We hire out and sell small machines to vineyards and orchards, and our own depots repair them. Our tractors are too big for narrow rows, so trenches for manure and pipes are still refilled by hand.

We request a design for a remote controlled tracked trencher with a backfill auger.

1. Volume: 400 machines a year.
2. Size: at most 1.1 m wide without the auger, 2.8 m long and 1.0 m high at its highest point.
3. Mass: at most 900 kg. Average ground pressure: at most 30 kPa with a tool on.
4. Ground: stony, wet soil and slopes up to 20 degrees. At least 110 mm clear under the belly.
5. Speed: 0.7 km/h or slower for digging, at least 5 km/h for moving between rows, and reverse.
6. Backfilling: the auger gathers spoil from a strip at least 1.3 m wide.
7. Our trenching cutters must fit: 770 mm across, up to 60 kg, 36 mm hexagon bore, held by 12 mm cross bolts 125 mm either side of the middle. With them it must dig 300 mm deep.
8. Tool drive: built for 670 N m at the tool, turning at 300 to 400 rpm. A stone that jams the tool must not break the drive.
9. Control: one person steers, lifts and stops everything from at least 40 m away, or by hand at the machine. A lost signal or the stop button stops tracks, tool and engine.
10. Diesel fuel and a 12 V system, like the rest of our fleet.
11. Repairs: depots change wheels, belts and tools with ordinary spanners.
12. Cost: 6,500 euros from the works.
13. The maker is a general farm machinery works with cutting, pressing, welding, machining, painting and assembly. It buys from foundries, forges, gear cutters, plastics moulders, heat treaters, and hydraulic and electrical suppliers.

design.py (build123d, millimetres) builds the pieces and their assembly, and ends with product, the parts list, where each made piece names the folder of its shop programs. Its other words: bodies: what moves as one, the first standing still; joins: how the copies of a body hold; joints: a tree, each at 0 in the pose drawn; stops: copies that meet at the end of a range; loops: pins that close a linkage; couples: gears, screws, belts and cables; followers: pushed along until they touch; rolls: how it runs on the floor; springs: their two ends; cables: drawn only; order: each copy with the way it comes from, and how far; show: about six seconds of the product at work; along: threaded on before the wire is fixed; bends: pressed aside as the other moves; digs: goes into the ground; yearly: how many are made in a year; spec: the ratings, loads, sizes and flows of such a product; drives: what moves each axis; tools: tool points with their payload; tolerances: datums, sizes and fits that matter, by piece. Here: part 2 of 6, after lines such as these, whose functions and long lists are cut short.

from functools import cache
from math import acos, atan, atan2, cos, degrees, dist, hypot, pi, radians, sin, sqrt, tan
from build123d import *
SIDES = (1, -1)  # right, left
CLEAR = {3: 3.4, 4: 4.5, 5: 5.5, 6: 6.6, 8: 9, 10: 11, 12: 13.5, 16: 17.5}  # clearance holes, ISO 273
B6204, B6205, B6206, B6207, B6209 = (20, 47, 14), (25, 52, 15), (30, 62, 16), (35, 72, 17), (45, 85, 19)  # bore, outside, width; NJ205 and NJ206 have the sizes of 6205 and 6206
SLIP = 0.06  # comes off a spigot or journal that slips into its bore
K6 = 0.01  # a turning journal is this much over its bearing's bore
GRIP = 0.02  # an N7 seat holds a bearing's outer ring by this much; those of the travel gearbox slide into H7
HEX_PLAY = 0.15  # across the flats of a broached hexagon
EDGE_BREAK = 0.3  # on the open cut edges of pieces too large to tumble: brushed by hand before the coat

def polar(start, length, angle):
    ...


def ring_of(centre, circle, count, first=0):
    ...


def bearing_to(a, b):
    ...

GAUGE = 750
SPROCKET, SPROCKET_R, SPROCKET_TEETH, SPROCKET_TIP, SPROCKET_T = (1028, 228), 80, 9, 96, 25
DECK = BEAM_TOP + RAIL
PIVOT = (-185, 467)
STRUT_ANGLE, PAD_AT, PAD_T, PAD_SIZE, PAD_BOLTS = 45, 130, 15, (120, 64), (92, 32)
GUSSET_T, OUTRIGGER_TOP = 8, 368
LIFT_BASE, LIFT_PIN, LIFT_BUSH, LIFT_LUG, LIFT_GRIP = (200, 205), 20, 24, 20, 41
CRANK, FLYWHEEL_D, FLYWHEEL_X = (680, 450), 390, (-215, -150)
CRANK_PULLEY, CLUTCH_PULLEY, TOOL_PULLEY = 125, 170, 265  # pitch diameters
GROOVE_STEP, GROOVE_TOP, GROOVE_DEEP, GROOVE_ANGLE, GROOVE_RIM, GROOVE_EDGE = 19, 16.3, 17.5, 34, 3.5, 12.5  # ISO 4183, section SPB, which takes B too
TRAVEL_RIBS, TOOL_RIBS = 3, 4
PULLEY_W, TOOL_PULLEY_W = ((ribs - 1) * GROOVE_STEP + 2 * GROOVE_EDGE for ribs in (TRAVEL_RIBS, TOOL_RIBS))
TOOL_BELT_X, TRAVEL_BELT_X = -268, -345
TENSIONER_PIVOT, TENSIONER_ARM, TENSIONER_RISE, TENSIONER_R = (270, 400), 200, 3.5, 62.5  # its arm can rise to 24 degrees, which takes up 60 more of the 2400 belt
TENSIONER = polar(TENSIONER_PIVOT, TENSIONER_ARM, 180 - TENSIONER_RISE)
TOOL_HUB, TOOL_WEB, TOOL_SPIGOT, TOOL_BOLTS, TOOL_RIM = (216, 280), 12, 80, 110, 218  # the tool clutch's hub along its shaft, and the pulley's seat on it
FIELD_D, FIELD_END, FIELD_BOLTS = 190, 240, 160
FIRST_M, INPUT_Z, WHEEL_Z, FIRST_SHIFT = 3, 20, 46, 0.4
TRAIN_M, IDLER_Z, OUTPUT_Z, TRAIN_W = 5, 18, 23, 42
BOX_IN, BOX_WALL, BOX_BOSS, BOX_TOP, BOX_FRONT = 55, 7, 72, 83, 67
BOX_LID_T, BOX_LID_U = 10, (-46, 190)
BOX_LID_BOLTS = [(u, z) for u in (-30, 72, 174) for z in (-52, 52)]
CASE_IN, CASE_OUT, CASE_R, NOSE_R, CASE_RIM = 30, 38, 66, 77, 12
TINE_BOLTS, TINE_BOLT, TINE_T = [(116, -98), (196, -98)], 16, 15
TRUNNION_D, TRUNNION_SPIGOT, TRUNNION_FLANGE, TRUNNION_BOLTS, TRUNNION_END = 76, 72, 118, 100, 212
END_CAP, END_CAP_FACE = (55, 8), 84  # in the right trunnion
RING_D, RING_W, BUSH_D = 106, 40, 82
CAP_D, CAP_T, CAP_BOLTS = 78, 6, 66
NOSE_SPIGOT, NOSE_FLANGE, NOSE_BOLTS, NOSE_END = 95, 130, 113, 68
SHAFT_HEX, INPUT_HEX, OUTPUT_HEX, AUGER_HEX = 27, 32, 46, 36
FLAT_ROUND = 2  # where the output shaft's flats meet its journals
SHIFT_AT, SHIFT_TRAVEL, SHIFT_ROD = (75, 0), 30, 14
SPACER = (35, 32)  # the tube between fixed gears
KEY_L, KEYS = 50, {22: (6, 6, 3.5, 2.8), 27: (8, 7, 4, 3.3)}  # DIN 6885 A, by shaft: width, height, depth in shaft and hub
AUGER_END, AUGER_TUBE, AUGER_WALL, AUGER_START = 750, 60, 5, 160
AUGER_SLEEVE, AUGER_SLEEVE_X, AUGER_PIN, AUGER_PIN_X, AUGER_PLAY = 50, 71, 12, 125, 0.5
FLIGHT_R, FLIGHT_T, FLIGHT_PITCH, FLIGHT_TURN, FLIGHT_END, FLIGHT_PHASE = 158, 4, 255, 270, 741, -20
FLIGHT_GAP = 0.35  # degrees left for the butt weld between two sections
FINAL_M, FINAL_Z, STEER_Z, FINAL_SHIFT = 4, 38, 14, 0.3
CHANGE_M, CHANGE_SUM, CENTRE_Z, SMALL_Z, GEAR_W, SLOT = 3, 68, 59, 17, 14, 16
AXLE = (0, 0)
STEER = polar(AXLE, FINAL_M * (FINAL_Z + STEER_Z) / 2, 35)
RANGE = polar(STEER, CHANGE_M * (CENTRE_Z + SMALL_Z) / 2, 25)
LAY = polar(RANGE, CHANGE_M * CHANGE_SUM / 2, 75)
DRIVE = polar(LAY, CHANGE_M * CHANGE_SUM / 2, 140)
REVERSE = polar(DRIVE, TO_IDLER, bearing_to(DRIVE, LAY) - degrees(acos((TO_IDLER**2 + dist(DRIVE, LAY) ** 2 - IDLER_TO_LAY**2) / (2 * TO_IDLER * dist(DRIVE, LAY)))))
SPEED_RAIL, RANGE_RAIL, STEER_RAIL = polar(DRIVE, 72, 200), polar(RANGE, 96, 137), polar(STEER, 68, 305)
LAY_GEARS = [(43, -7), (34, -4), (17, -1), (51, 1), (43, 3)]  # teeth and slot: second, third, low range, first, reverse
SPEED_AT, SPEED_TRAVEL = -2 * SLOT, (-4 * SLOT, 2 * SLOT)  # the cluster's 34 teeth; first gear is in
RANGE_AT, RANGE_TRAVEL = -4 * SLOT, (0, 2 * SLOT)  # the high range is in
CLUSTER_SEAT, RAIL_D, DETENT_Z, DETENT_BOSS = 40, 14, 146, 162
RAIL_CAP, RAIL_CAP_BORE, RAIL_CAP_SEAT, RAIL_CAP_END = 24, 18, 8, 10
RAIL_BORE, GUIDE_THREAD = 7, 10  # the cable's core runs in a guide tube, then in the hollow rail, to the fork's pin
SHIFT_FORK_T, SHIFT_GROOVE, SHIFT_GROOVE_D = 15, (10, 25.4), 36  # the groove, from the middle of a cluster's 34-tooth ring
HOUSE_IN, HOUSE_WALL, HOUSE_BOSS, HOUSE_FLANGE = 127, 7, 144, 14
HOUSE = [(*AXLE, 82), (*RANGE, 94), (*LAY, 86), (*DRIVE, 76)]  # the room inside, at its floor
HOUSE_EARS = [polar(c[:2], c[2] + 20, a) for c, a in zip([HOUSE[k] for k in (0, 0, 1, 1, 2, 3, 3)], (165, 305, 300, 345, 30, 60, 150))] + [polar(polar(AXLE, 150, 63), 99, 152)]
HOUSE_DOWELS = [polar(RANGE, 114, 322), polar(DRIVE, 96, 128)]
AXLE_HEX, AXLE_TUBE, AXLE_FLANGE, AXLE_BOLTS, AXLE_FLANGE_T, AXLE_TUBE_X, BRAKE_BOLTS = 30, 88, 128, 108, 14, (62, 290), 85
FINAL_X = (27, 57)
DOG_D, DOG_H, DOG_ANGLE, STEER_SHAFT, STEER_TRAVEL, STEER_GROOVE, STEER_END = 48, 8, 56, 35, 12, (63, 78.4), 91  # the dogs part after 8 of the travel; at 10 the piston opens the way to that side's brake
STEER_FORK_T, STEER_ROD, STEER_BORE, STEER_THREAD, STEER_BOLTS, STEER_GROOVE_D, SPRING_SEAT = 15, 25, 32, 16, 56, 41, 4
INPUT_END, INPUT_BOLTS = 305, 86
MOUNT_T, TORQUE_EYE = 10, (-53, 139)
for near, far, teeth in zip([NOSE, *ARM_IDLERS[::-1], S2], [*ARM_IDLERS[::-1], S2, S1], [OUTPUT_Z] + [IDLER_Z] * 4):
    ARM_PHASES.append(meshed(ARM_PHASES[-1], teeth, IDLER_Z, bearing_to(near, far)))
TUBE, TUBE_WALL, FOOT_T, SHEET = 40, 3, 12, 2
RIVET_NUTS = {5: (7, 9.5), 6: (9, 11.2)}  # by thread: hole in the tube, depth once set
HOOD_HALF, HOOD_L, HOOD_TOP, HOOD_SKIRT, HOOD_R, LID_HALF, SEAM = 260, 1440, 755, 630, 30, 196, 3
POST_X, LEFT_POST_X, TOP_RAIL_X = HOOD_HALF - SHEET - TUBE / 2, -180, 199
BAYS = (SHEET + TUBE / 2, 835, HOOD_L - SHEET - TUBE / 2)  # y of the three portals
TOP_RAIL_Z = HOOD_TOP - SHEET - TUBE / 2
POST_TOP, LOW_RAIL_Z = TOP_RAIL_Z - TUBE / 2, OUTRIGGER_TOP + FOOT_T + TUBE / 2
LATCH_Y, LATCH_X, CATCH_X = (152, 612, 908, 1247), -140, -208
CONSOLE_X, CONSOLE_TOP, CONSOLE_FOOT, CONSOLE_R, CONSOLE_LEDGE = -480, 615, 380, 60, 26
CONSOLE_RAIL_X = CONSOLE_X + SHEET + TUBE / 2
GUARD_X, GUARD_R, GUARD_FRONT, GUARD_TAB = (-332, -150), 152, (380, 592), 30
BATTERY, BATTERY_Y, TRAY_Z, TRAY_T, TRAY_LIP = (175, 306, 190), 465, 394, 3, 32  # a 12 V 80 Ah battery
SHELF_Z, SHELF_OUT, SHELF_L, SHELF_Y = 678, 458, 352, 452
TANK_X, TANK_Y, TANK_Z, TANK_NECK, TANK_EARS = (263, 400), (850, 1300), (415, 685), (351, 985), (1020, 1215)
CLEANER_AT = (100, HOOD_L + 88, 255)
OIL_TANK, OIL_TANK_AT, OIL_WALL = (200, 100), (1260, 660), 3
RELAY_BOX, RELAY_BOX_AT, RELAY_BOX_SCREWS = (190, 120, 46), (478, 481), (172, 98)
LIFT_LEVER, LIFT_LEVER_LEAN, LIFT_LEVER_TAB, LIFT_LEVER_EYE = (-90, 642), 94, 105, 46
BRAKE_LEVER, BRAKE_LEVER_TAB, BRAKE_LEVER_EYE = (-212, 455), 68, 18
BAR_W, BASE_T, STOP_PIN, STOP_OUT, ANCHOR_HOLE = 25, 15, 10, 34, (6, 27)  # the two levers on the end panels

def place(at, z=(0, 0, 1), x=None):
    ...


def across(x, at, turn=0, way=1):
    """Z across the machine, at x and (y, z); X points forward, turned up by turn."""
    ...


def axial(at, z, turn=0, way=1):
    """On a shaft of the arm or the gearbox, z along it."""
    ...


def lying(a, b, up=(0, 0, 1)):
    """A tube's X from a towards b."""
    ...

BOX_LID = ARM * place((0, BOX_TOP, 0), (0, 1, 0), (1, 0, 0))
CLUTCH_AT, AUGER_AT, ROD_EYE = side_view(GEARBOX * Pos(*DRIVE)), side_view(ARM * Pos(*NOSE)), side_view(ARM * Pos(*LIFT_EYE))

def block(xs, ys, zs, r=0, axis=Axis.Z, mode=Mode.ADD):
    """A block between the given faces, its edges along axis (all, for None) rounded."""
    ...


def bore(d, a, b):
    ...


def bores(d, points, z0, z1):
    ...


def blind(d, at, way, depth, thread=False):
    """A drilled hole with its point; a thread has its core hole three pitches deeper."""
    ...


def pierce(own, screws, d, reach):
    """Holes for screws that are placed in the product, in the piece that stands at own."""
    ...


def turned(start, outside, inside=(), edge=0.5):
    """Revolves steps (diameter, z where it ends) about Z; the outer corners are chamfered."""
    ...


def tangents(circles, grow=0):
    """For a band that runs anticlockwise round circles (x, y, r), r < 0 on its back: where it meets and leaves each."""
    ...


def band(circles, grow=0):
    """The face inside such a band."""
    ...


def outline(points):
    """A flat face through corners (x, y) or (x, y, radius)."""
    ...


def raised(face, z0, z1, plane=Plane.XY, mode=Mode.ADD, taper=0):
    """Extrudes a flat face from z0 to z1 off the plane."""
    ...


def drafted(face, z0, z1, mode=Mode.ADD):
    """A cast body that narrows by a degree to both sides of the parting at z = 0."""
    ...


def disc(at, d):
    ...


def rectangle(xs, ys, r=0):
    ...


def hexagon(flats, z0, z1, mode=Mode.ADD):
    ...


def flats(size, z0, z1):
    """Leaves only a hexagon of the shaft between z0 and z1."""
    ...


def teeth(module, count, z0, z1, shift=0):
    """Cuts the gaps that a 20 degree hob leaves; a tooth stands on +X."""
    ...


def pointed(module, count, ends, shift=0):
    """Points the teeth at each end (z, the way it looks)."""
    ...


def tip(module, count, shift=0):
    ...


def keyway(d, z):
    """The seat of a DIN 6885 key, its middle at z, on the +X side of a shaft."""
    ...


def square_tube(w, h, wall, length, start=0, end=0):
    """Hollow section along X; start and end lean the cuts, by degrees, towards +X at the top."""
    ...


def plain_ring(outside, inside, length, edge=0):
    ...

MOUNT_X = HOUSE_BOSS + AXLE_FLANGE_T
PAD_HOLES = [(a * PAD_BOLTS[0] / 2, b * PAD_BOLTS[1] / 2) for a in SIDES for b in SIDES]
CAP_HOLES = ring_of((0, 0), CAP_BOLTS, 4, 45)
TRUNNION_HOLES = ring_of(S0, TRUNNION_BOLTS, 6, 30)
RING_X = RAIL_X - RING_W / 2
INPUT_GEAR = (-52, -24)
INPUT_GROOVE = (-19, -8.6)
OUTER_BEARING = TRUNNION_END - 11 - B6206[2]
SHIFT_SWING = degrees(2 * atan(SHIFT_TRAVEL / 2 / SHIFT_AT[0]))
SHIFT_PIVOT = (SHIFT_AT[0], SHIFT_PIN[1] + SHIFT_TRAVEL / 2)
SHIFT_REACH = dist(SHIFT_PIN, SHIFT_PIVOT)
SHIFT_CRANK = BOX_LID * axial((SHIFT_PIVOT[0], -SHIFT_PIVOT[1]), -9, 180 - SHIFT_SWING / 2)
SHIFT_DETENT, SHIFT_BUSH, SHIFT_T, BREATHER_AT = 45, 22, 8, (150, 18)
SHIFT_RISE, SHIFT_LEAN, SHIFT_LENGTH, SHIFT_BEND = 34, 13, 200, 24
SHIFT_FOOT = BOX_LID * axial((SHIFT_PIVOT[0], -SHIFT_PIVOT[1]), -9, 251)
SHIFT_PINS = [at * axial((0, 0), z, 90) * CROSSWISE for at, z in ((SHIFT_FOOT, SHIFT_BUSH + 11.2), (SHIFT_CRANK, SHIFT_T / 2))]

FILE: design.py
def make_case_lid():
    detent = (SHIFT_CRANK * Pos(SHIFT_DETENT, 0)).position
    with BuildPart() as lid:
        raised(rectangle(BOX_LID_U, (-BOX_IN - BOX_WALL - 2, BOX_IN + BOX_WALL + 2), 12), 0, BOX_LID_T)
        bores(CLEAR[8], BOX_LID_BOLTS, 0, BOX_LID_T)
        bores(20, [(SHIFT_PIVOT[0], -SHIFT_PIVOT[1])], 0, BOX_LID_T)
        bores(16, [BREATHER_AT], 0, BOX_LID_T)
        bores(10, [tuple((BOX_LID.inverse() * Pos(detent)).position)[:2]], 0, BOX_LID_T)
    return lid.part


def make_shift_bush():
    with BuildPart() as bush:
        turned(-0.8, [(20.04, BOX_LID_T), (28, SHIFT_BUSH)], [(SHIFT_ROD + 0.1, SHIFT_BUSH - 5), (22, SHIFT_BUSH)])
    return bush.part


def make_shift_lever():  # drawn from its lower end, up through the lid and out along +X
    turn = 90 - SHIFT_LEAN
    with BuildPart() as lever:
        with BuildLine(Plane.XZ):
            stem = Line((0, 0), (0, SHIFT_RISE + 9))
            bend = JernArc(stem @ 1, (0, 0, 1), SHIFT_BEND, -turn)
            Line(bend @ 1, bend @ 1 + (bend % 1) * SHIFT_LENGTH)
        with BuildSketch():
            Circle(SHIFT_ROD / 2)
        sweep()
        pierce(SHIFT_FOOT, [pin * Pos(Z=28) for pin in SHIFT_PINS], 4, 28)
    return lever.part


def make_shift_crank():
    with BuildPart() as crank:
        raised(band([(0, 0, 14), (SHIFT_REACH, 0, 11)]), 0, SHIFT_T)
        raised(band([(20, 0, 6), (*polar((0, 0), SHIFT_DETENT, -SHIFT_SWING), 9), (SHIFT_DETENT + 8, 0, 6)]), 0, SHIFT_T)
        bores(SHIFT_ROD + 0.1, [(0, 0)], 0, SHIFT_T)
        bore(4, (0, -15, SHIFT_T / 2), (0, 15, SHIFT_T / 2))
        bores(10, [(SHIFT_REACH, 0)], 0, SHIFT_T)
        bores(5, [polar((0, 0), SHIFT_DETENT, a) for a in (0, -SHIFT_SWING)], 0, SHIFT_T)
    return crank.part


def make_shift_pin():  # its tip runs in the pinion's groove
    with BuildPart() as pin:
        turned(-52, [(10, -45), (16, 0), (10 - SLIP, SHIFT_T - 1)])
    return pin.part


def make_lift_pin():  # a light drive fit in the fork, kept by two DIN 471 circlips
    d, groove = LIFT_PIN + 0.03, LIFT_GRIP / 2 + 0.2
    with BuildPart() as pin:
        turned(-groove - 4.5, [(d, groove + 4.5)], edge=1)
        for s in SIDES:
            revolve(Plane.XZ * rectangle((9.5, d), (s * groove, s * (groove + 1.3))), Axis.Z, mode=Mode.SUBTRACT)
    return pin.part


def trunnion_steps(end):
    return [(TRUNNION_SPIGOT - SLIP, BOX_BOSS), (TRUNNION_FLANGE, BOX_BOSS + 10), (84, RING_X - 0.3), (TRUNNION_D - 0.1, end)]


def make_right_trunnion():  # bored through, so that the press's sleeve reaches the bearing's inner ring; an end cap shuts it
    end, seat = RING_X + RING_W - 2, BOX_IN + B6206[2]
    with BuildPart() as trunnion:
        turned(BOX_IN, trunnion_steps(end), [(B6206[1] - GRIP, seat), (END_CAP[0], END_CAP_FACE + 1), (62, end)], 1)
        bores(CLEAR[8], TRUNNION_HOLES, BOX_BOSS, BOX_BOSS + 10)
    return trunnion.part


def make_left_trunnion():
    seat = OUTER_BEARING + B6206[2]
    with BuildPart() as trunnion:
        turned(BOX_IN, trunnion_steps(TRUNNION_END), [(B6206[1] + 1, OUTER_BEARING - 1), (B6206[1] - GRIP, seat + 0.3), (42, seat + 3), (47, TRUNNION_END)], 1)
        bores(CLEAR[8], TRUNNION_HOLES, BOX_BOSS, BOX_BOSS + 10)
    return trunnion.part


@cache
def bracket_body():
    with BuildPart() as body:
        drafted(disc((0, 0), RING_D), -RING_W / 2, RING_W / 2)
        drafted(outline([(20, -40), (PAD_AT - 10, -28), (PAD_AT - 10, 28), (20, 40)]), -14, 14)
        drafted(rectangle((PAD_AT - 22, PAD_AT + 1), (-PAD_SIZE[0] / 2, PAD_SIZE[0] / 2), 4), -PAD_SIZE[1] / 2, PAD_SIZE[1] / 2)
    return body.part


def make_trunnion_bracket():  # X runs from the pivot to the foot
    with BuildPart() as bracket:
        add(bracket_body())
        block((PAD_AT, PAD_AT + 5), (-80, 80), (-50, 50), mode=Mode.SUBTRACT)
        bores(BUSH_D, [(0, 0)], -RING_W, RING_W)
        for y, z in PAD_HOLES:
            bore(12, (PAD_AT, y, z), (PAD_AT - 24, y, z))
    return bracket.part


def make_bearing_cap():
    with BuildPart() as cap:
        turned(-1.8, [(B6205[1] - 0.1, 0), (CAP_D, CAP_T)], [(44, 1), (0, CAP_T)])
        bores(CLEAR[6], CAP_HOLES, 0, CAP_T)
    return cap.part


def make_nose_housing():
    seat = CASE_IN + B6209[2]
    with BuildPart() as housing:
        turned(CASE_IN, [(NOSE_SPIGOT - SLIP, CASE_OUT), (NOSE_FLANGE, CASE_OUT + 12), (98, 58), (76, NOSE_END)], [(B6209[1] - GRIP, seat + 0.2), (56, seat + 4), (62, NOSE_END)], 1)
        bores(CLEAR[8], ring_of((0, 0), NOSE_BOLTS, 6), CASE_OUT, CASE_OUT + 12)
    return housing.part


def hex_shaft(size, start, steps):
    """Bright hexagon bar with turned ends."""
    turned(start, [(d or size / cos(pi / 6) + 1.2, z) for d, z in steps])
    hexagon(size, start - 1, steps[-1][1] + 1, Mode.INTERSECT)


TOOL_KEY_Z = sum(TOOL_HUB) / 2


def make_tool_input_shaft():
    end = TOOL_HUB[1] - 1
    with BuildPart() as shaft:
        hex_shaft(INPUT_HEX, -BOX_IN - B6206[2], [(B6206[0] + K6, -BOX_IN), (0, OUTER_BEARING), (B6206[0] + K6, TOOL_HUB[0]), (27 - 0.02, end)])
        keyway(27, TOOL_KEY_Z)
        blind(12, (0, 0, end), (0, 0, -1), 24, thread=True)
    return shaft.part


def make_arm_shaft():
    with BuildPart() as shaft:
        hex_shaft(SHAFT_HEX, -BOX_IN - B6205[2], [(B6205[0] + K6, -BOX_IN), (0, BOX_IN), (B6205[0] + K6, BOX_IN + B6205[2])])
    return shaft.part


def hex_gear(module, count, start, steps, size, face, shift=0, ends=()):
    """A gear on a broached hexagon; in steps, a diameter of 0 is that over the teeth, which run from face[0] to face[1] and are pointed at ends."""
    with BuildPart() as gear:
        turned(start, [(d or tip(module, count, shift), z) for d, z in steps])
        teeth(module, count, *face, shift)
        if ends:
            pointed(module, count, ends, shift)
        hexagon(size + HEX_PLAY, start, steps[-1][1], Mode.SUBTRACT)
    return gear.part


PINION_ENDS, WHEEL_ENDS = [(INPUT_GEAR[0], -1)], [(INPUT_GEAR[1], 1)]


def make_sliding_pinion():
    return hex_gear(FIRST_M, INPUT_Z, INPUT_GEAR[0], [(0, INPUT_GEAR[1]), (51, INPUT_GROOVE[0]), (42, INPUT_GROOVE[1]), (51, -3)], INPUT_HEX, INPUT_GEAR, FIRST_SHIFT, PINION_ENDS)


def make_first_wheel():
    return hex_gear(FIRST_M, WHEEL_Z, 0.1 - BOX_IN, [(38, INPUT_GEAR[0]), (0, INPUT_GEAR[1]), (38, -TRAIN_W / 2)], SHAFT_HEX, INPUT_GEAR, -FIRST_SHIFT, WHEEL_ENDS)


def make_train_gear():
    return hex_gear(TRAIN_M, IDLER_Z, -TRAIN_W / 2, [(0, TRAIN_W / 2)], SHAFT_HEX, (-TRAIN_W / 2, TRAIN_W / 2))


def make_output_gear():
    return hex_gear(TRAIN_M, OUTPUT_Z, 0.1 - CASE_IN, [(60, -TRAIN_W / 2), (0, TRAIN_W / 2), (60, CASE_IN - 0.1)], OUTPUT_HEX, (-TRAIN_W / 2, TRAIN_W / 2))


def make_idler_gear():
    seat = TRAIN_W / 2 - B6205[2]
    with BuildPart() as gear:
        turned(-TRAIN_W / 2, [(tip(TRAIN_M, IDLER_Z), TRAIN_W / 2)], [(B6205[1] - GRIP, -seat), (46, seat), (B6205[1] - GRIP, TRAIN_W / 2)])
        teeth(TRAIN_M, IDLER_Z, -TRAIN_W / 2, TRAIN_W / 2)
    return gear.part


def make_idler_pin():
    with BuildPart() as pin:
        turned(1 - CASE_OUT, [(B6205[0] - 0.02, CASE_OUT), (36, CASE_OUT + 6)])
        blind(12, (0, 0, 1 - CASE_OUT), (0, 0, 1), 24, thread=True)
    return pin.part


def make_idler_spacer():
    return plain_ring(32, B6205[0] + 0.3, CASE_IN - TRAIN_W / 2 - 0.1, 0.5)


def make_middle_spacer():  # with it the pin's bolt clamps cover, inner rings and case solid
    return plain_ring(32, B6205[0] + 0.3, TRAIN_W - 2 * B6205[2] + 0.2, 0.5)


def make_long_spacer():
    return plain_ring(*SPACER, 3 * SLOT - GEAR_W - 0.1)


def make_short_spacer():
    return plain_ring(*SPACER, 2 * SLOT - GEAR_W - 0.1)


def make_output_shaft():
    end, nose = AUGER_START + 20, AUGER_HEX / cos(pi / 6) - 0.6
    with BuildPart() as shaft:
        hex_shaft(OUTPUT_HEX, -end, [(nose, -NOSE_END - 1), (B6209[0] + K6, -CASE_IN), (0, CASE_IN), (B6209[0] + K6, NOSE_END + 1), (nose, end)])
        for s in SIDES:
            cut = outline([(AUGER_HEX / 2, s * (NOSE_END + 1), FLAT_ROUND), (AUGER_HEX, s * (NOSE_END + 1)), (AUGER_HEX, s * end), (AUGER_HEX / 2, s * end)])
            for turn in range(30, 360, 60):
                raised(cut, -AUGER_HEX, AUGER_HEX, Plane.XZ.rotated((0, 0, turn)), Mode.SUBTRACT)
            bore(AUGER_PIN + 0.5, (0, -30, s * AUGER_PIN_X), (0, 30, s * AUGER_PIN_X))
    return shaft.part


TINE_TOE = (300, -212)  # along and above the lower case's axis
TINE_RAKE, POINT_T, POINT_BEVEL, POINT_EDGE = 119, 6, 35, [(62, 38), (-22, 0), (62, -38)]


def make_tine_shank():
    (first, _), (second, level) = TINE_BOLTS
    with BuildPart() as shank:
        raised(outline([(first - 20, level + 21, 8), (first - 20, level - 20, 12), (second, level - 31, 20), polar(TINE_TOE, 95, TINE_RAKE), TINE_TOE, (*polar(TINE_TOE, 60, 92), 20), (287, level + 14, 30), (second + 10, level + 21, 20)]), 0, TINE_T)
        bores(TINE_BOLT, TINE_BOLTS, 0, TINE_T)
    return shank.part


def make_tine_point():  # X runs from the point up its back
    with BuildPart() as point:
        raised(outline([(*POINT_EDGE[1], 3), (*POINT_EDGE[2], 8), (84, -24, 6), (84, 24, 6), (*POINT_EDGE[0], 8)]), 0, POINT_T)
        for a, b in zip(POINT_EDGE, POINT_EDGE[1:]):
            bevel = outline([(0, 1), (POINT_T / tan(radians(POINT_BEVEL)), POINT_T + 1), (0, POINT_T + 1)])
            raised(bevel, -20, dist(a, b) + 20, Plane((*a, 0), (*polar((0, 0), 1, bearing_to(a, b) + 90), 0), (*polar((0, 0), 1, bearing_to(a, b)), 0)), Mode.SUBTRACT)
    return point.part


# ---------------------------------------------------------------- auger
def make_auger_sleeve():
    end = AUGER_START + 25
    with BuildPart() as sleeve:
        turned(AUGER_SLEEVE_X, [(AUGER_SLEEVE / cos(pi / 6) + 1.2, AUGER_START), (AUGER_TUBE - 2 * AUGER_WALL - 0.4, end)])
        hexagon(AUGER_SLEEVE, 0, end, Mode.INTERSECT)
        hexagon(AUGER_HEX + AUGER_PLAY, 0, end, Mode.SUBTRACT)
        bore(AUGER_PIN + 0.5, (0, -30, AUGER_PIN_X), (0, 30, AUGER_PIN_X))
    return sleeve.part


def make_auger_tube():
    return plain_ring(AUGER_TUBE, AUGER_TUBE - 2 * AUGER_WALL, AUGER_END - AUGER_START, EDGE_BREAK)


def flight_edge(r0, r1, side):
    """A face of the flight in a plane through the axis: the plate is as thick everywhere, square to itself."""
    return [(r, 0, side * FLIGHT_T / 2 * hypot(1, FLIGHT_PITCH / (2 * pi * r))) for r in (r0 * (r1 / r0) ** (k / 7) for k in range(8))]


def flight_path(turn, left_hand):
    return Edge.make_helix(FLIGHT_PITCH, FLIGHT_PITCH * turn / 360, FLIGHT_R, lefthand=left_hand)


def flight(left_hand):
    root = AUGER_TUBE / 2 + 0.03
    top, under = (flight_edge(root + EDGE_BREAK, FLIGHT_R - EDGE_BREAK, s) for s in SIDES)
    foot, rim = (Wire.make_polygon([top[k], *((r, 0, s * (top[k][2] - EDGE_BREAK)) for s in SIDES), under[k]], close=False) for k, r in ((0, root), (-1, FLIGHT_R)))
    with BuildPart() as plate:
        section = Face(Wire([Edge.make_spline(top), *rim.edges(), Edge.make_spline(under), *foot.edges()]))
        sweep(section, flight_path(FLIGHT_TURN - FLIGHT_GAP, left_hand), is_frenet=True)
        fillet(plate.faces().filter_by(GeomType.PLANE).edges().sort_by(SortBy.LENGTH)[-4:], EDGE_BREAK)
    return plate.part


def make_right_flight():  # a left-hand screw: both sides sweep the spoil inward
    return flight(True)


def make_left_flight():
    return flight(False)


# ---------------------------------------------------------------- belt drives
def rib_places(ribs, middle=0):
    return [middle + (k - (ribs - 1) / 2) * GROOVE_STEP for k in range(ribs)]


def grooves(pitch, ribs, middle=0):
    """The grooves for one banded belt, about z = middle."""
    top, foot = pitch / 2 + GROOVE_RIM, GROOVE_TOP / 2 - GROOVE_DEEP * tan(radians(GROOVE_ANGLE / 2))
    for z in rib_places(ribs, middle):
        half = [(top + 1, GROOVE_TOP / 2), (top, GROOVE_TOP / 2), (top - GROOVE_DEEP, foot)]
        revolve(Face(Wire.make_polygon([(r, 0, z + w) for r, w in half] + [(r, 0, z - w) for r, w in half[::-1]])), Axis.Z, mode=Mode.SUBTRACT)


ENGINE_PULLEY_L = FLYWHEEL_X[0] - TRAVEL_BELT_X + PULLEY_W / 2
ENGINE_PULLEY_HOLES = ring_of((0, 0), 60, 4, 45)


def make_engine_pulley():  # z runs outward from the flywheel, whose spigot centres it
    with BuildPart() as pulley:
        turned(0, [(CRANK_PULLEY + 2 * GROOVE_RIM, ENGINE_PULLEY_L)], [(40, 16), (80, ENGINE_PULLEY_L)], 1)
        for x, ribs in ((TOOL_BELT_X, TOOL_RIBS), (TRAVEL_BELT_X, TRAVEL_RIBS)):
            grooves(CRANK_PULLEY, ribs, FLYWHEEL_X[0] - x)
        bores(CLEAR[12], ENGINE_PULLEY_HOLES, 0, 17)
    return pulley.part


def hub_keyway(d, z0, z1):
    wide, *_, deep = KEYS[d]
    block((0, d / 2 + deep), (-wide / 2, wide / 2), (z0, z1), mode=Mode.SUBTRACT)


TOOL_PULLEY_HOLES = ring_of((0, 0), TOOL_BOLTS, 6)


def make_tool_pulley():  # bolted to the tool clutch's armature
    half = TOOL_PULLEY_W / 2
    with BuildPart() as pulley:
        turned(-half, [(TOOL_PULLEY + 2 * GROOVE_RIM, half)], [(TOOL_RIM, -TOOL_WEB / 2), (TOOL_SPIGOT, TOOL_WEB / 2), (TOOL_RIM, half)], 1)
        grooves(TOOL_PULLEY, TOOL_RIBS)
        bores(CLEAR[8], TOOL_PULLEY_HOLES, -half, half)
    return pulley.part


def belt(circles, ribs, deep):
    """V-belts under one back; circles give the pitch line."""
    top, edge, slope = GROOVE_RIM, rib_places(ribs)[-1] + GROOVE_TOP / 2, tan(radians(GROOVE_ANGLE / 2))
    with BuildPart() as belts:
        raised(Face(band(circles, top + 2.5).outer_wire(), [band(circles, top + 0.2).outer_wire()]), -edge, edge)
        half = [(top + 1, GROOVE_TOP / 2 - 0.02), (top, GROOVE_TOP / 2 - 0.02), (top - deep, GROOVE_TOP / 2 - 0.02 - deep * slope)]
        path = band(circles).outer_wire()
        centre, r, meets, _ = tangents(circles)[0]
        for z in rib_places(ribs):
            rib = [(*polar(centre, r + out, meets), z + w) for out, w in half] + [(*polar(centre, r + out, meets), z - w) for out, w in half[::-1]]
            sweep(Face(Wire.make_polygon(rib)), path)
    return belts.part


def make_travel_belt():
    return belt([(*CRANK, CRANK_PULLEY / 2), (*CLUTCH_AT, CLUTCH_PULLEY / 2)], TRAVEL_RIBS, 11)


def make_tool_belt():
    return belt([(*PIVOT, TOOL_PULLEY / 2), (*TENSIONER, -TENSIONER_R - GROOVE_RIM - 2.5), (*CRANK, CRANK_PULLEY / 2)], TOOL_RIBS, 13)


# ---------------------------------------------------------------- travel gearbox: six speeds forward, two back, dog-clutch steering
AXLE_HOLES = ring_of(AXLE, AXLE_BOLTS, 6)
INPUT_HOLES = ring_of(DRIVE, INPUT_BOLTS, 4, 65)
STEER_CYLINDER_HOLES = ring_of(STEER_RAIL, STEER_BOLTS, 2, 35)
CAPPED = (STEER, RANGE, LAY)
INPUT_SPIGOT, STEER_SPIGOT, REVERSE_PIN = 64, 32, 16
INPUT_BEARING = INPUT_END - 11 - B6205[2]
REVERSE_Z = 3 * SLOT
REVERSE_BOSS = REVERSE_Z + GEAR_W / 2 + 26
DETENT_WAYS = {SPEED_RAIL: 160, RANGE_RAIL: 175}
RAIL_BOSS = 40
HOUSE_OUT = HOUSE_IN + HOUSE_WALL
HOUSE_DRAFT = HOUSE_IN * tan(radians(1))
PAD_BRIDGE = polar(AXLE, AXLE_FLANGE / 2, bearing_to(AXLE, STEER))  # joins the pads of axle and steering shaft
FILLER_AT, LEVEL_AT, DRAIN_AT = polar(LAY, 52, 20), polar(LAY, 70, 315), polar(AXLE, 74.5, 290)  # filled to the level plug, the layshaft's large gears dip and throw the oil
PLUG_PADS = [(FILLER_AT, 34), (LEVEL_AT, 30), (DRAIN_AT, 23)]
TORQUE_LUG = [(*TORQUE_EYE, 15), (*polar(TORQUE_EYE, 34, -27), 18)]


@cache
def half_case_body(side):
    """Both halves are drawn as they stand: side is 1 for the right half, -1 for the left."""
    with BuildPart() as body:
        raised(band(HOUSE, HOUSE_WALL + HOUSE_DRAFT + 0.5), 0, side * HOUSE_OUT, taper=1)
        fillet(body.edges().group_by(Axis.Z)[-1 if side > 0 else 0], 11)
        for at in HOUSE_EARS + HOUSE_DOWELS:
            raised(disc(at, 30), 0, side * HOUSE_FLANGE, taper=1)
        if side > 0:
            raised(band(TORQUE_LUG), 0, HOUSE_FLANGE, taper=1)
        pads = [(AXLE, AXLE_FLANGE + 1), (PAD_BRIDGE, 56), *((at, CAP_D + 4) for at in CAPPED), (DRIVE, CAP_D + 4 if side > 0 else INPUT_BOLTS + 22)]
        for at, d in pads + PLUG_PADS * (side > 0):
            raised(disc(at, d), side * HOUSE_IN, side * HOUSE_BOSS, taper=1)
        raised(band([(*at, 22) for at in STEER_CYLINDER_HOLES]), side * HOUSE_IN, side * HOUSE_BOSS, taper=1)
        for at in DETENT_WAYS:
            raised(disc(at, RAIL_BOSS), side * HOUSE_IN, DETENT_BOSS if side > 0 else -HOUSE_BOSS, taper=1)
    return body.part


@cache
def half_case_room(side):
    with BuildPart() as room:
        raised(band(HOUSE, HOUSE_DRAFT), 0, side * HOUSE_IN, taper=1)
        fillet(room.edges().group_by(Axis.Z)[-1 if side > 0 else 0], 4)
        if side > 0:
            raised(disc(REVERSE, 34), HOUSE_IN, REVERSE_BOSS, mode=Mode.SUBTRACT, taper=1.5)
    return room.part


def lead_ins(side):
    """Cast cones that lead the bearings and the rails into their bores as the halves close."""
    seats = [(B6205[1], at) for at in CAPPED + (DRIVE,) * (side > 0)] + [(RAIL_D + 2, at) for at in DETENT_WAYS]
    return [Solid.make_cone(d / 2 + 2.5, d / 2 - 3.5, 6, Plane((*at, side * (HOUSE_IN - 1)), z_dir=(0, 0, side))) for d, at in seats]


def cap_floor(side):
    return (DETENT_BOSS if side > 0 else -HOUSE_BOSS) - side * RAIL_CAP_SEAT


def half_case(side):
    inner, face = side * (HOUSE_IN - 1), side * HOUSE_BOSS
    with BuildPart() as case:
        add(half_case_body(side))
        add(half_case_room(side), mode=Mode.SUBTRACT)
        add(lead_ins(side), mode=Mode.SUBTRACT)
        bores(AXLE_TUBE, [AXLE], inner, face)
        bores(B6205[1], CAPPED, inner, face)
        bores(B6205[1] if side > 0 else INPUT_SPIGOT, [DRIVE], inner, face)
        bores(STEER_SPIGOT, [STEER_RAIL], inner, face)
        bores(RAIL_D, DETENT_WAYS, inner, side * DETENT_BOSS)
        bores(RAIL_CAP, DETENT_WAYS, cap_floor(side), side * DETENT_BOSS)
        bores(10, AXLE_HOLES, inner, face)
        bores(6, [(at[0] + x, at[1] + y) for at in CAPPED + (DRIVE,) * (side > 0) for x, y in CAP_HOLES] + STEER_CYLINDER_HOLES, inner, face)
        bores(CLEAR[10] if side > 0 else 10, HOUSE_EARS, 0, side * HOUSE_FLANGE)
        bores(8, HOUSE_DOWELS, 0, side * HOUSE_FLANGE)
        if side > 0:
            bores(12, [TORQUE_EYE], 0, HOUSE_FLANGE)
            bores(16, [FILLER_AT, LEVEL_AT], inner, face)
            bores(12, [DRAIN_AT], inner - 4, face)
            blind(REVERSE_PIN, (*REVERSE, REVERSE_BOSS), (0, 0, 1), 32)
            for at, way in DETENT_WAYS.items():
                bore(10, (*at, DETENT_Z), (*polar(at, RAIL_BOSS, way), DETENT_Z))
        else:
            bores(8, INPUT_HOLES, inner, face)
    return case.part


def make_right_gearbox_half():
    return half_case(1)


def make_left_gearbox_half():
    return half_case(-1)


def make_input_housing():
    seat = INPUT_BEARING + B6205[2]
    with BuildPart() as housing:
        turned(HOUSE_OUT - 2, [(INPUT_SPIGOT - SLIP, HOUSE_BOSS), (INPUT_BOLTS + 18, HOUSE_BOSS + 10), (66, INPUT_END)], [(B6205[1] + 1, INPUT_BEARING - 1), (B6205[1], seat + 0.3), (36, seat + 3), (40, INPUT_END)], 1)
        bores(CLEAR[8], ring_of((0, 0), INPUT_BOLTS, 4), HOUSE_BOSS, HOUSE_BOSS + 10)
    return housing.part


CLUTCH_Z = -TRAVEL_BELT_X - PULLEY_W / 2
SHAFT_END = HOUSE_IN + B6205[2]


def make_travel_input_shaft():  # z runs to the left
    end = CLUTCH_Z + PULLEY_W - 1
    with BuildPart() as shaft:
        hex_shaft(SHAFT_HEX, -SHAFT_END, [(B6205[0] + K6, -HOUSE_IN), (0, INPUT_BEARING), (B6205[0] + K6, CLUTCH_Z), (22 - 0.02, end)])
        keyway(22, CLUTCH_Z + PULLEY_W / 2)
        blind(8, (0, 0, end), (0, 0, -1), 18, thread=True)
    return shaft.part


def change_shaft():
    hex_shaft(SHAFT_HEX, -SHAFT_END, [(B6205[0] + K6, -HOUSE_IN), (0, HOUSE_IN), (B6205[0] + K6, SHAFT_END)])


def make_layshaft():
    with BuildPart() as shaft:
        change_shaft()
    return shaft.part


OUTPUT_PIN_Z = GEAR_W / 2 + 9


def make_range_shaft():
    with BuildPart() as shaft:
        change_shaft()
        bore(6, (0, -20, OUTPUT_PIN_Z), (0, 20, OUTPUT_PIN_Z))
    return shaft.part


FACE = (-GEAR_W / 2, GEAR_W / 2)
BOTH_ENDS, SLEEVE_ENDS = [(FACE[0], -1), (FACE[1], 1)], [(3 * SLOT + FACE[1], 1)]


def fixed_gear(count):
    return hex_gear(CHANGE_M, count, FACE[0], [(0, FACE[1])], SHAFT_HEX, FACE, ends=BOTH_ENDS)


def make_fixed_gear_17():
    return fixed_gear(17)


def make_fixed_gear_34():
    return fixed_gear(34)


def make_fixed_gear_43():
    return fixed_gear(43)


def make_fixed_gear_51():
    return fixed_gear(51)


def make_end_spacer():
    return plain_ring(*SPACER, HOUSE_IN + LAY_GEARS[0][1] * SLOT - GEAR_W / 2 - 0.1)


def make_wide_spacer():
    return plain_ring(*SPACER, HOUSE_IN - LAY_GEARS[-1][1] * SLOT - GEAR_W / 2 - 0.1)


def make_range_pinion():
    with BuildPart() as pinion:
        add(hex_gear(CHANGE_M, SMALL_Z, FACE[0], [(0, FACE[1]), (42, OUTPUT_PIN_Z + 9)], SHAFT_HEX, FACE))
        bore(6, (0, -25, OUTPUT_PIN_Z), (0, 25, OUTPUT_PIN_Z))
    return pinion.part


def ring_gear(count):
    """Shrunk on to a cluster's sleeve."""
    with BuildPart() as gear:
        turned(FACE[0], [(tip(CHANGE_M, count), FACE[1])], [(CLUSTER_SEAT, FACE[1])])
        teeth(CHANGE_M, count, *FACE)
        pointed(CHANGE_M, count, BOTH_ENDS)
    return gear.part


def make_ring_gear_25():
    return ring_gear(25)


def make_ring_gear_34():
    return ring_gear(34)


def make_ring_gear_51():
    return ring_gear(51)


def make_speed_sleeve():  # z = 0 in the middle of its 34-tooth ring; its own 17 teeth give first gear and reverse
    face = [3 * SLOT + z for z in FACE]
    return hex_gear(CHANGE_M, SMALL_Z, FACE[0] - SLOT, [(CLUSTER_SEAT + 0.06, FACE[1]), (42.5, SHIFT_GROOVE[0]), (SHIFT_GROOVE_D, SHIFT_GROOVE[1]), (42.5, face[0]), (0, face[1])], SHAFT_HEX, face, ends=SLEEVE_ENDS)


def make_range_sleeve():  # z = 0 in the middle of its 34-tooth ring
    with BuildPart() as sleeve:
        turned(-SHIFT_GROOVE[1] - 5, [(46, -SHIFT_GROOVE[1]), (SHIFT_GROOVE_D, -SHIFT_GROOVE[0]), (46, FACE[0]), (CLUSTER_SEAT + 0.06, SLOT + FACE[1])])
        hexagon(SHAFT_HEX + HEX_PLAY, -2 * SLOT, 2 * SLOT, Mode.SUBTRACT)
    return sleeve.part


def make_reverse_idler():
    with BuildPart() as gear:
        turned(FACE[0], [(tip(CHANGE_M, SMALL_Z), FACE[1]), (34, REVERSE_BOSS - REVERSE_Z - 0.3)], [(20, REVERSE_BOSS - REVERSE_Z - 0.3)])
        teeth(CHANGE_M, SMALL_Z, *FACE)
        pointed(CHANGE_M, SMALL_Z, BOTH_ENDS[:1])
    return gear.part


def make_reverse_pin():
    start = REVERSE_Z + FACE[0] - 0.3
    with BuildPart() as pin:
        turned(start - 3, [(24, start), (REVERSE_PIN + 0.03, REVERSE_BOSS + 30)])
    return pin.part


def shift_fork(reach):
    """Its prongs lie to both sides of the cluster's groove, so it cannot turn about its rail; X runs from the rail to the shaft."""
    half, wide, end = SHIFT_FORK_T / 2, SHIFT_GROOVE_D / 2 + 8, reach - 1
    with BuildPart() as fork:
        raised(outline([(-15, -15, 10), (14, -15, 20), (reach - 26, -wide, 14), (end, -wide, 3), (end, wide, 3), (reach - 26, wide, 14), (14, 15, 20), (-15, 15, 10)]), -half, half)
        bores(SHIFT_GROOVE_D + 1, [(reach, 0)], -half, half)
        bores(RAIL_D, [(0, 0)], -half, half)
        bore(4, (0, -15, 0), (0, 15, 0))
    return fork.part


def make_speed_fork():
    return shift_fork(dist(DRIVE, SPEED_RAIL))


def make_range_fork():
    return shift_fork(dist(RANGE, RANGE_RAIL))


def rail_ends(travel):
    """At each end of its travel a rail meets the floor of a cap."""
    return cap_floor(-1) - travel[1], cap_floor(1) - travel[0]


FORK_PINS = (SPEED_AT + sum(SHIFT_GROOVE) / 2, RANGE_AT - sum(SHIFT_GROOVE) / 2)


def shift_rail(pin, travel):
    left, right = rail_ends(travel)
    with BuildPart() as rail:
        turned(left, [(RAIL_D - SLIP, right)], edge=1)
        bores(RAIL_BORE, [(0, 0)], left, right)
        for z in range(DETENT_Z - travel[1], DETENT_Z - travel[0] + 1, SLOT):  # a notch for every gear and every neutral
            revolve(Face(Wire.make_polygon([(8, 0, z - 3.5), (5.5, 0, z - 1), (5.5, 0, z + 1), (8, 0, z + 3.5)])), Axis.Z, mode=Mode.SUBTRACT)
        bore(4, (0, -10, pin), (0, 10, pin))
    return rail.part


def make_speed_rail():
    return shift_rail(FORK_PINS[0], SPEED_TRAVEL)


def make_range_rail():
    return shift_rail(FORK_PINS[1], RANGE_TRAVEL)


def rail_cap(travel):
    """Closes the case over a rail's end and is its stop. On the left the cable's guide screws into it, on the right a plug."""
    deep = travel[1] - travel[0]
    with BuildPart() as cap:
        turned(0.3, [(RAIL_CAP + 0.08, RAIL_CAP_SEAT), (RAIL_CAP + 4, deep + RAIL_CAP_END)])
        bores(RAIL_CAP_BORE, [(0, 0)], 0, deep)
        bores(GUIDE_THREAD, [(0, 0)], deep, deep + RAIL_CAP_END)
    return cap.part


def make_speed_rail_cap():
    return rail_cap(SPEED_TRAVEL)


def make_range_rail_cap():
    return rail_cap(RANGE_TRAVEL)


STEER_SHOULDER = HOUSE_IN - SPRING_SEAT


def make_steering_shaft():
    with BuildPart() as shaft:
        turned(-SHAFT_END, [(B6205[0] + K6, -STEER_SHOULDER), (STEER_SHAFT - 0.08, FACE[0]), (STEER_SHAFT + 0.04, FACE[1]), (STEER_SHAFT - 0.08, STEER_SHOULDER), (B6205[0] + K6, SHAFT_END)])
    return shaft.part


def make_spring_seat():  # between the shaft's shoulder and its bearing
    with BuildPart() as seat:
        turned(0, [(DOG_D - 2, SPRING_SEAT - 1), (32, SPRING_SEAT)], [(B6205[0] + 0.2, SPRING_SEAT)], 0.3)
    return seat.part


def dog_gaps(first):
    """The three gaps between the dogs, as outlines."""
    half = (120 - DOG_ANGLE) / 2
    return [[polar((0, 0), r, middle + a) for r, a in ((12, -half), (36, -half), (36, half), (12, half))] for middle in (first, first + 120, first + 240)]


WEB_HOLE, WEB_HOLES = 9, ring_of((0, 0), 104, 6, 30)


def make_centre_gear():
    hub = GEAR_W / 2 + DOG_H
    with BuildPart() as gear:
        turned(-hub, [(DOG_D, FACE[0]), (tip(CHANGE_M, CENTRE_Z), FACE[1]), (DOG_D, hub)], [(STEER_SHAFT + 2, FACE[0]), (STEER_SHAFT, FACE[1]), (STEER_SHAFT + 2, hub)])
        teeth(CHANGE_M, CENTRE_Z, *FACE)
        bores(WEB_HOLE, WEB_HOLES, *FACE)
        for s in SIDES:
            for gap in dog_gaps(0):
                raised(outline(gap), s * GEAR_W / 2, s * hub, mode=Mode.SUBTRACT)
    return gear.part


PINION_FACE = (GEAR_W / 2 + DOG_H + 0.3, FINAL_X[1] + 1)

def make_steering_pinion():
    with BuildPart() as pinion:
        steps = [(DOG_D, PINION_FACE[0]), (tip(FINAL_M, STEER_Z, FINAL_SHIFT), PINION_FACE[1]), (DOG_D, STEER_GROOVE[0]), (STEER_GROOVE_D, STEER_GROOVE[1]), (DOG_D, STEER_END)]
        turned(GEAR_W / 2, steps, [(STEER_SHAFT + 2, PINION_FACE[0]), (STEER_SHAFT, STEER_END)])
        teeth(FINAL_M, STEER_Z, *PINION_FACE, FINAL_SHIFT)
        for gap in dog_gaps(60):
            raised(outline(gap), 0, PINION_FACE[0], mode=Mode.SUBTRACT)
    return pinion.part


def make_steering_fork():  # X runs from the cylinder's rod to the shaft; its prongs pass the final gear as they go in
    reach = dist(STEER, STEER_RAIL)
    with BuildPart() as fork:
        raised(outline([(-17, -22, 12), (reach - 30, -29, 10), (reach - 5, -24.5, 1), (reach - 5, 24.5, 1), (reach - 30, 29, 10), (-17, 22, 12)]), 0, STEER_FORK_T)
        raised(band([(x, 0, STEER_GROOVE_D / 2 + 0.5) for x in (reach, reach + 30)]), 0, STEER_FORK_T, mode=Mode.SUBTRACT)
        bores(STEER_THREAD, [(0, 0)], 0, STEER_FORK_T)
    return fork.part


STEER_SPRING = {"wire": 3, "outer": 43, "active_coils": 2.5, "free_length": 58, "fitted_length": STEER_SHOULDER - STEER_END}


def make_steering_spring():
    return plain_ring(STEER_SPRING["outer"], STEER_SPRING["outer"] - 2 * STEER_SPRING["wire"], STEER_SPRING["fitted_length"])


AXLE_BEARINGS = (AXLE_TUBE_X[0] + 1, AXLE_TUBE_X[1] - 11 - B6207[2])
DRUM_X = (AXLE_TUBE_X[1] + 42, GAUGE / 2 - SPROCKET_T / 2)


def make_final_gear():
    return hex_gear(FINAL_M, FINAL_Z, FINAL_X[0], [(0, FINAL_X[1]), (46, AXLE_BEARINGS[0])], AXLE_HEX, FINAL_X, -FINAL_SHIFT)


def make_half_axle():
    start, end, nose = FINAL_X[0] + 0.5, GAUGE / 2 + SPROCKET_T / 2 - 1.5, AXLE_HEX / cos(pi / 6) - 0.6
    with BuildPart() as axle:
        turned(start, [(nose, AXLE_BEARINGS[0] + 0.5), (B6207[0] + K6, AXLE_BEARINGS[0] + B6207[2]), (41, AXLE_BEARINGS[1]), (B6207[0] + K6, DRUM_X[0] - 1), (nose, end)])
        flats(AXLE_HEX, start, AXLE_BEARINGS[0] + 0.5)
        flats(AXLE_HEX, DRUM_X[0] - 1, end)
        blind(12, (0, 0, start), (0, 0, 1), 24, thread=True)
        blind(12, (0, 0, end), (0, 0, -1), 24, thread=True)
    return axle.part


AXLE_SLEEVE, AXLE_SLEEVE_X = 42, AXLE_BEARINGS[1] + B6207[2]


def make_axle_sleeve():  # the end bolt clamps sprocket, drum, sleeve and the outer bearing's inner ring to the axle's collar; the seal runs on it
    return plain_ring(AXLE_SLEEVE, B6207[0] + 0.1, DRUM_X[0] - AXLE_SLEEVE_X, 0.8)


def make_axle_housing():
    start, end = AXLE_TUBE_X
    with BuildPart() as housing:
        turned(start, [(AXLE_TUBE - 4, HOUSE_IN - 2), (AXLE_TUBE - SLIP, HOUSE_BOSS), (AXLE_FLANGE, MOUNT_X), (AXLE_TUBE - 2, end - 32), (97, end)], [(B6207[1] - GRIP, AXLE_BEARINGS[0] + B6207[2]), (64, AXLE_BEARINGS[1] - 0.2), (B6207[1] - GRIP, end)], 1)
        bores(CLEAR[10], AXLE_HOLES, HOUSE_BOSS, MOUNT_X)
        for at in ring_of(AXLE, BRAKE_BOLTS, 4, 45):
            blind(6, (*at, end), (0, 0, -1), 14, thread=True)
    return housing.part


# ---------------------------------------------------------------- upper frame, a weldment of 40 x 40 x 3 tube
SKIN_X = HOOD_HALF - SHEET
CONSOLE_RAIL_Z, CONSOLE_RAIL_Y = CONSOLE_TOP - SHEET - TUBE / 2, (CONSOLE_R + 6, HOOD_L - SHEET - 5)
TRAY_X, TRAY_L, TRAY_EAR = SKIN_X, BATTERY[1] + 2 * TRAY_T + 0.6, 172
VALVE_Z, VALVE_HEAD_WAY = 475, 14
TRAY_ARM_T, STAY_T = 8, 15

# Screws stand with z = 0 under the head and the shank towards -z
SIDE_SCREWS = [place((s * HOOD_HALF, y, 665), (s, 0, 0)) for s in SIDES for y in BAYS]
LINTEL_SCREWS = [(k * 195, TOP_RAIL_Z) for k in (-1, 0, 1)]
REAR_SCREWS = [place((x, 0, z), (0, -1, 0)) for x, z in (*LINTEL_SCREWS, (POST_X, 648), (-POST_X, 648))]
FRONT_SCREWS = [place((x, HOOD_L, z), (0, 1, 0)) for x, z in (*LINTEL_SCREWS, *((s * POST_X, z) for s in SIDES for z in (645, LOW_RAIL_Z)))]
CATCH_SCREWS = [place((CATCH_X, y, HOOD_TOP + 8), (0, 0, 1)) for y in LATCH_Y]
TOP_SCREWS = [place((CONSOLE_RAIL_X - 8, y, CONSOLE_TOP)) for y in (90, 395, 700, 1005, 1310)]
LEDGE_SCREWS = [place((-HOOD_HALF - 15, y, CONSOLE_TOP)) for y in range(60, 1221, 290)]
WALL_SCREWS = [place((CONSOLE_X, y, CONSOLE_RAIL_Z), (-1, 0, 0)) for y in (130, 600, 830, 1250)]
FLOOR_SCREW = place((CONSOLE_X, 820, CONSOLE_FOOT + 12), (-1, 0, 0))
GUARD_SCREWS = [place((GUARD_X[0] - GUARD_TAB / 2 - 2, -SHEET, z), (0, -1, 0)) for z in (405, 497)]
RELAY_SCREWS = [place((CONSOLE_X, RELAY_BOX_AT[0] + a * RELAY_BOX_SCREWS[0] / 2, RELAY_BOX_AT[1] + b * RELAY_BOX_SCREWS[1] / 2), (-1, 0, 0)) for a in SIDES for b in SIDES]
GUARD_BACK_X = LEFT_POST_X - TUBE / 2 - SHEET
BACK_SCREWS = [place((GUARD_BACK_X, BAYS[0], z), (-1, 0, 0)) for z in (410, 560)]
TOOL_FIELD, FIELD_HOLES = across(0, PIVOT, 0, -1), ring_of((0, 0), FIELD_BOLTS, 3)
FIELD_SCREWS = [TOOL_FIELD * axial(at, -GUARD_BACK_X - SHEET, 0, -1) for at in FIELD_HOLES]
TRAY_SCREWS = [place((TRAY_X + TRAY_T, BATTERY_Y + s * TRAY_EAR, LOW_RAIL_Z + 8), (1, 0, 0)) for s in SIDES]
SHELF_SCREWS = [place((HOOD_HALF + SHEET, SHELF_Y + s * 140, SHELF_Z - 22), (1, 0, 0)) for s in SIDES]
TANK_SCREWS = [place((TANK_X[0], y, 702), (1, 0, 0)) for y in TANK_EARS]
TANK_FOOT_SCREWS = [place((POST_X + TUBE / 2 + 5, y, LOW_RAIL_Z), (1, 0, 0)) for y in TANK_EARS]
CLEANER_SCREWS = [place((CLEANER_AT[0] + s * 40, HOOD_L - SHEET, 420), (0, -1, 0)) for s in SIDES]
OIL_HALF = TOP_RAIL_X - TUBE / 2
OIL_SCREWS = [place((s * (OIL_HALF - OIL_WALL), OIL_TANK_AT[0] + a * 70, TOP_RAIL_Z), (-s, 0, 0)) for s in SIDES for a in SIDES]
VALVE_SCREWS = [place((LEFT_POST_X, SHEET + TUBE - TUBE_WALL, VALVE_Z + s * 20), (0, -1, 0)) for s in SIDES]
RECEIVER_Y = 715
RECEIVER_SCREWS = [place((POST_X, RECEIVER_Y + s * 52, LOW_RAIL_Z + TUBE / 2 + 4)) for s in SIDES]
BRAKE_PIVOT = place((BRAKE_LEVER[0], HOOD_L, BRAKE_LEVER[1]), (0, 1, 0), (0, 0, -1))
BRAKE_SWING = 100  # the parking brake stays on: its cables pass 10 degrees over centre
LIFT_PIVOT, LIFT_SWING = place((LIFT_LEVER[0], 0, LIFT_LEVER[1]), (0, -1, 0), (1, 0, 0)) * Rot(Z=LIFT_LEVER_LEAN), 4
LIFT_DETENT = 22  # the spool's springs bring the lift lever back, and a ball plunger holds it in the middle
BRAKE_STOPS, LIFT_STOPS = ([polar(polar((0, 0), STOP_OUT, turn + 90), s * (BAR_W + STOP_PIN) / 2, turn) for turn, s in zip(turns, SIDES)] for turns in ((0, BRAKE_SWING), (-LIFT_SWING, LIFT_SWING)))
HOOD_FITTINGS = {"key": (895, 690, 20), "tool": (1070, 690, 20), "stop": (1130, 690, 22), "throttle": (505, 700, 8)}  # y, z and hole on the hood's left side


def upright(x, y, z):
    return lying((x, y, z), (x, y, z + 1), (0, 1, 0))


def lengthwise(x, y, z):
    return lying((x, y, z), (x, y + 1, z))


POST_FOOT = OUTRIGGER_TOP + FOOT_T
BAY_FROM = [y + TUBE / 2 for y in BAYS]
BAY_L = [b - a - TUBE for a, b in zip(BAYS, BAYS[1:])]
STUB_L = POST_TOP - CONSOLE_TOP
# Each tube: its length, where its copies stand, the screws that go into its rivet nuts
FRAME = {
    "Right rear post": (POST_TOP - POST_FOOT, [upright(POST_X, BAYS[0], POST_FOOT)], [(6, [SIDE_SCREWS[0], REAR_SCREWS[3]])]),
    "Left rear post": (POST_TOP - POST_FOOT, [upright(LEFT_POST_X, BAYS[0], POST_FOOT)], [(6, BACK_SCREWS)]),
    "Corner stub": (STUB_L, [upright(-POST_X, BAYS[0], CONSOLE_TOP)], [(6, [SIDE_SCREWS[3], REAR_SCREWS[4]])]),
    "Middle post": (POST_TOP - DECK - FOOT_T, [upright(POST_X, BAYS[1], DECK + FOOT_T), upright(-POST_X, BAYS[1], DECK + FOOT_T) * Rot(X=180)], [(6, [SIDE_SCREWS[1]])]),
    "Right front post": (POST_TOP - POST_FOOT, [upright(POST_X, BAYS[2], POST_FOOT)], [(6, [SIDE_SCREWS[2], *FRONT_SCREWS[3:5]])]),
    "Left front post": (POST_TOP - POST_FOOT, [upright(-POST_X, BAYS[2], POST_FOOT)], [(6, [SIDE_SCREWS[5], *FRONT_SCREWS[5:]])]),
    "Left rear top rail": (BAY_L[0], [lengthwise(-TOP_RAIL_X, BAY_FROM[0], TOP_RAIL_Z)], [(5, [s * Pos(Z=-8) for s in CATCH_SCREWS[:2]])]),
    "Right rear top rail": (BAY_L[0], [lengthwise(TOP_RAIL_X, BAY_FROM[0], TOP_RAIL_Z)], []),
    "Left front top rail": (BAY_L[1], [lengthwise(-TOP_RAIL_X, BAY_FROM[1], TOP_RAIL_Z)], [(5, [s * Pos(Z=-8) for s in CATCH_SCREWS[2:]]), (6, OIL_SCREWS[2:])]),
    "Right front top rail": (BAY_L[1], [lengthwise(TOP_RAIL_X, BAY_FROM[1], TOP_RAIL_Z)], [(6, OIL_SCREWS[:2])]),
    "Battery rail": (BAY_L[0], [lengthwise(POST_X, BAY_FROM[0], LOW_RAIL_Z)], [(6, TRAY_SCREWS + RECEIVER_SCREWS)]),
    "Tank rail": (BAY_L[1], [lengthwise(POST_X, BAY_FROM[1], LOW_RAIL_Z)], [(6, TANK_FOOT_SCREWS)]),
    "Console arm": (-SKIN_X - CONSOLE_RAIL_X - TUBE / 2, [lying((-SKIN_X, y, CONSOLE_RAIL_Z - SHEET), (CONSOLE_X, y, CONSOLE_RAIL_Z - SHEET)) for y in (BAYS[1], BAYS[2] - 5)], []),
    "Console rail": (CONSOLE_RAIL_Y[1] - CONSOLE_RAIL_Y[0], [lengthwise(CONSOLE_RAIL_X, CONSOLE_RAIL_Y[0], CONSOLE_RAIL_Z)], [(6, TOP_SCREWS + WALL_SCREWS)]),
}
LINTEL_PLACES = [lying((-POST_X, y, TOP_RAIL_Z), (0, y, TOP_RAIL_Z)) for y in BAYS[:2]] + [lying((POST_X, BAYS[2], TOP_RAIL_Z), (0, BAYS[2], TOP_RAIL_Z))]


def frame_tube(name):
    length, places, holes = FRAME[name]
    with BuildPart() as tube:
        square_tube(TUBE, TUBE, TUBE_WALL, length)
        for d, screws in holes:
            pierce(places[0], screws, RIVET_NUTS[d][0], 12)
        if name == "Left rear post":
            pierce(places[0], VALVE_SCREWS, CLEAR[8], TUBE_WALL)
            pierce(places[0], [s * Pos(Z=TUBE) for s in VALVE_SCREWS], VALVE_HEAD_WAY, 10)
    return tube.part


def make_right_rear_post():
    return frame_tube("Right rear post")


def make_left_rear_post():
    return frame_tube("Left rear post")
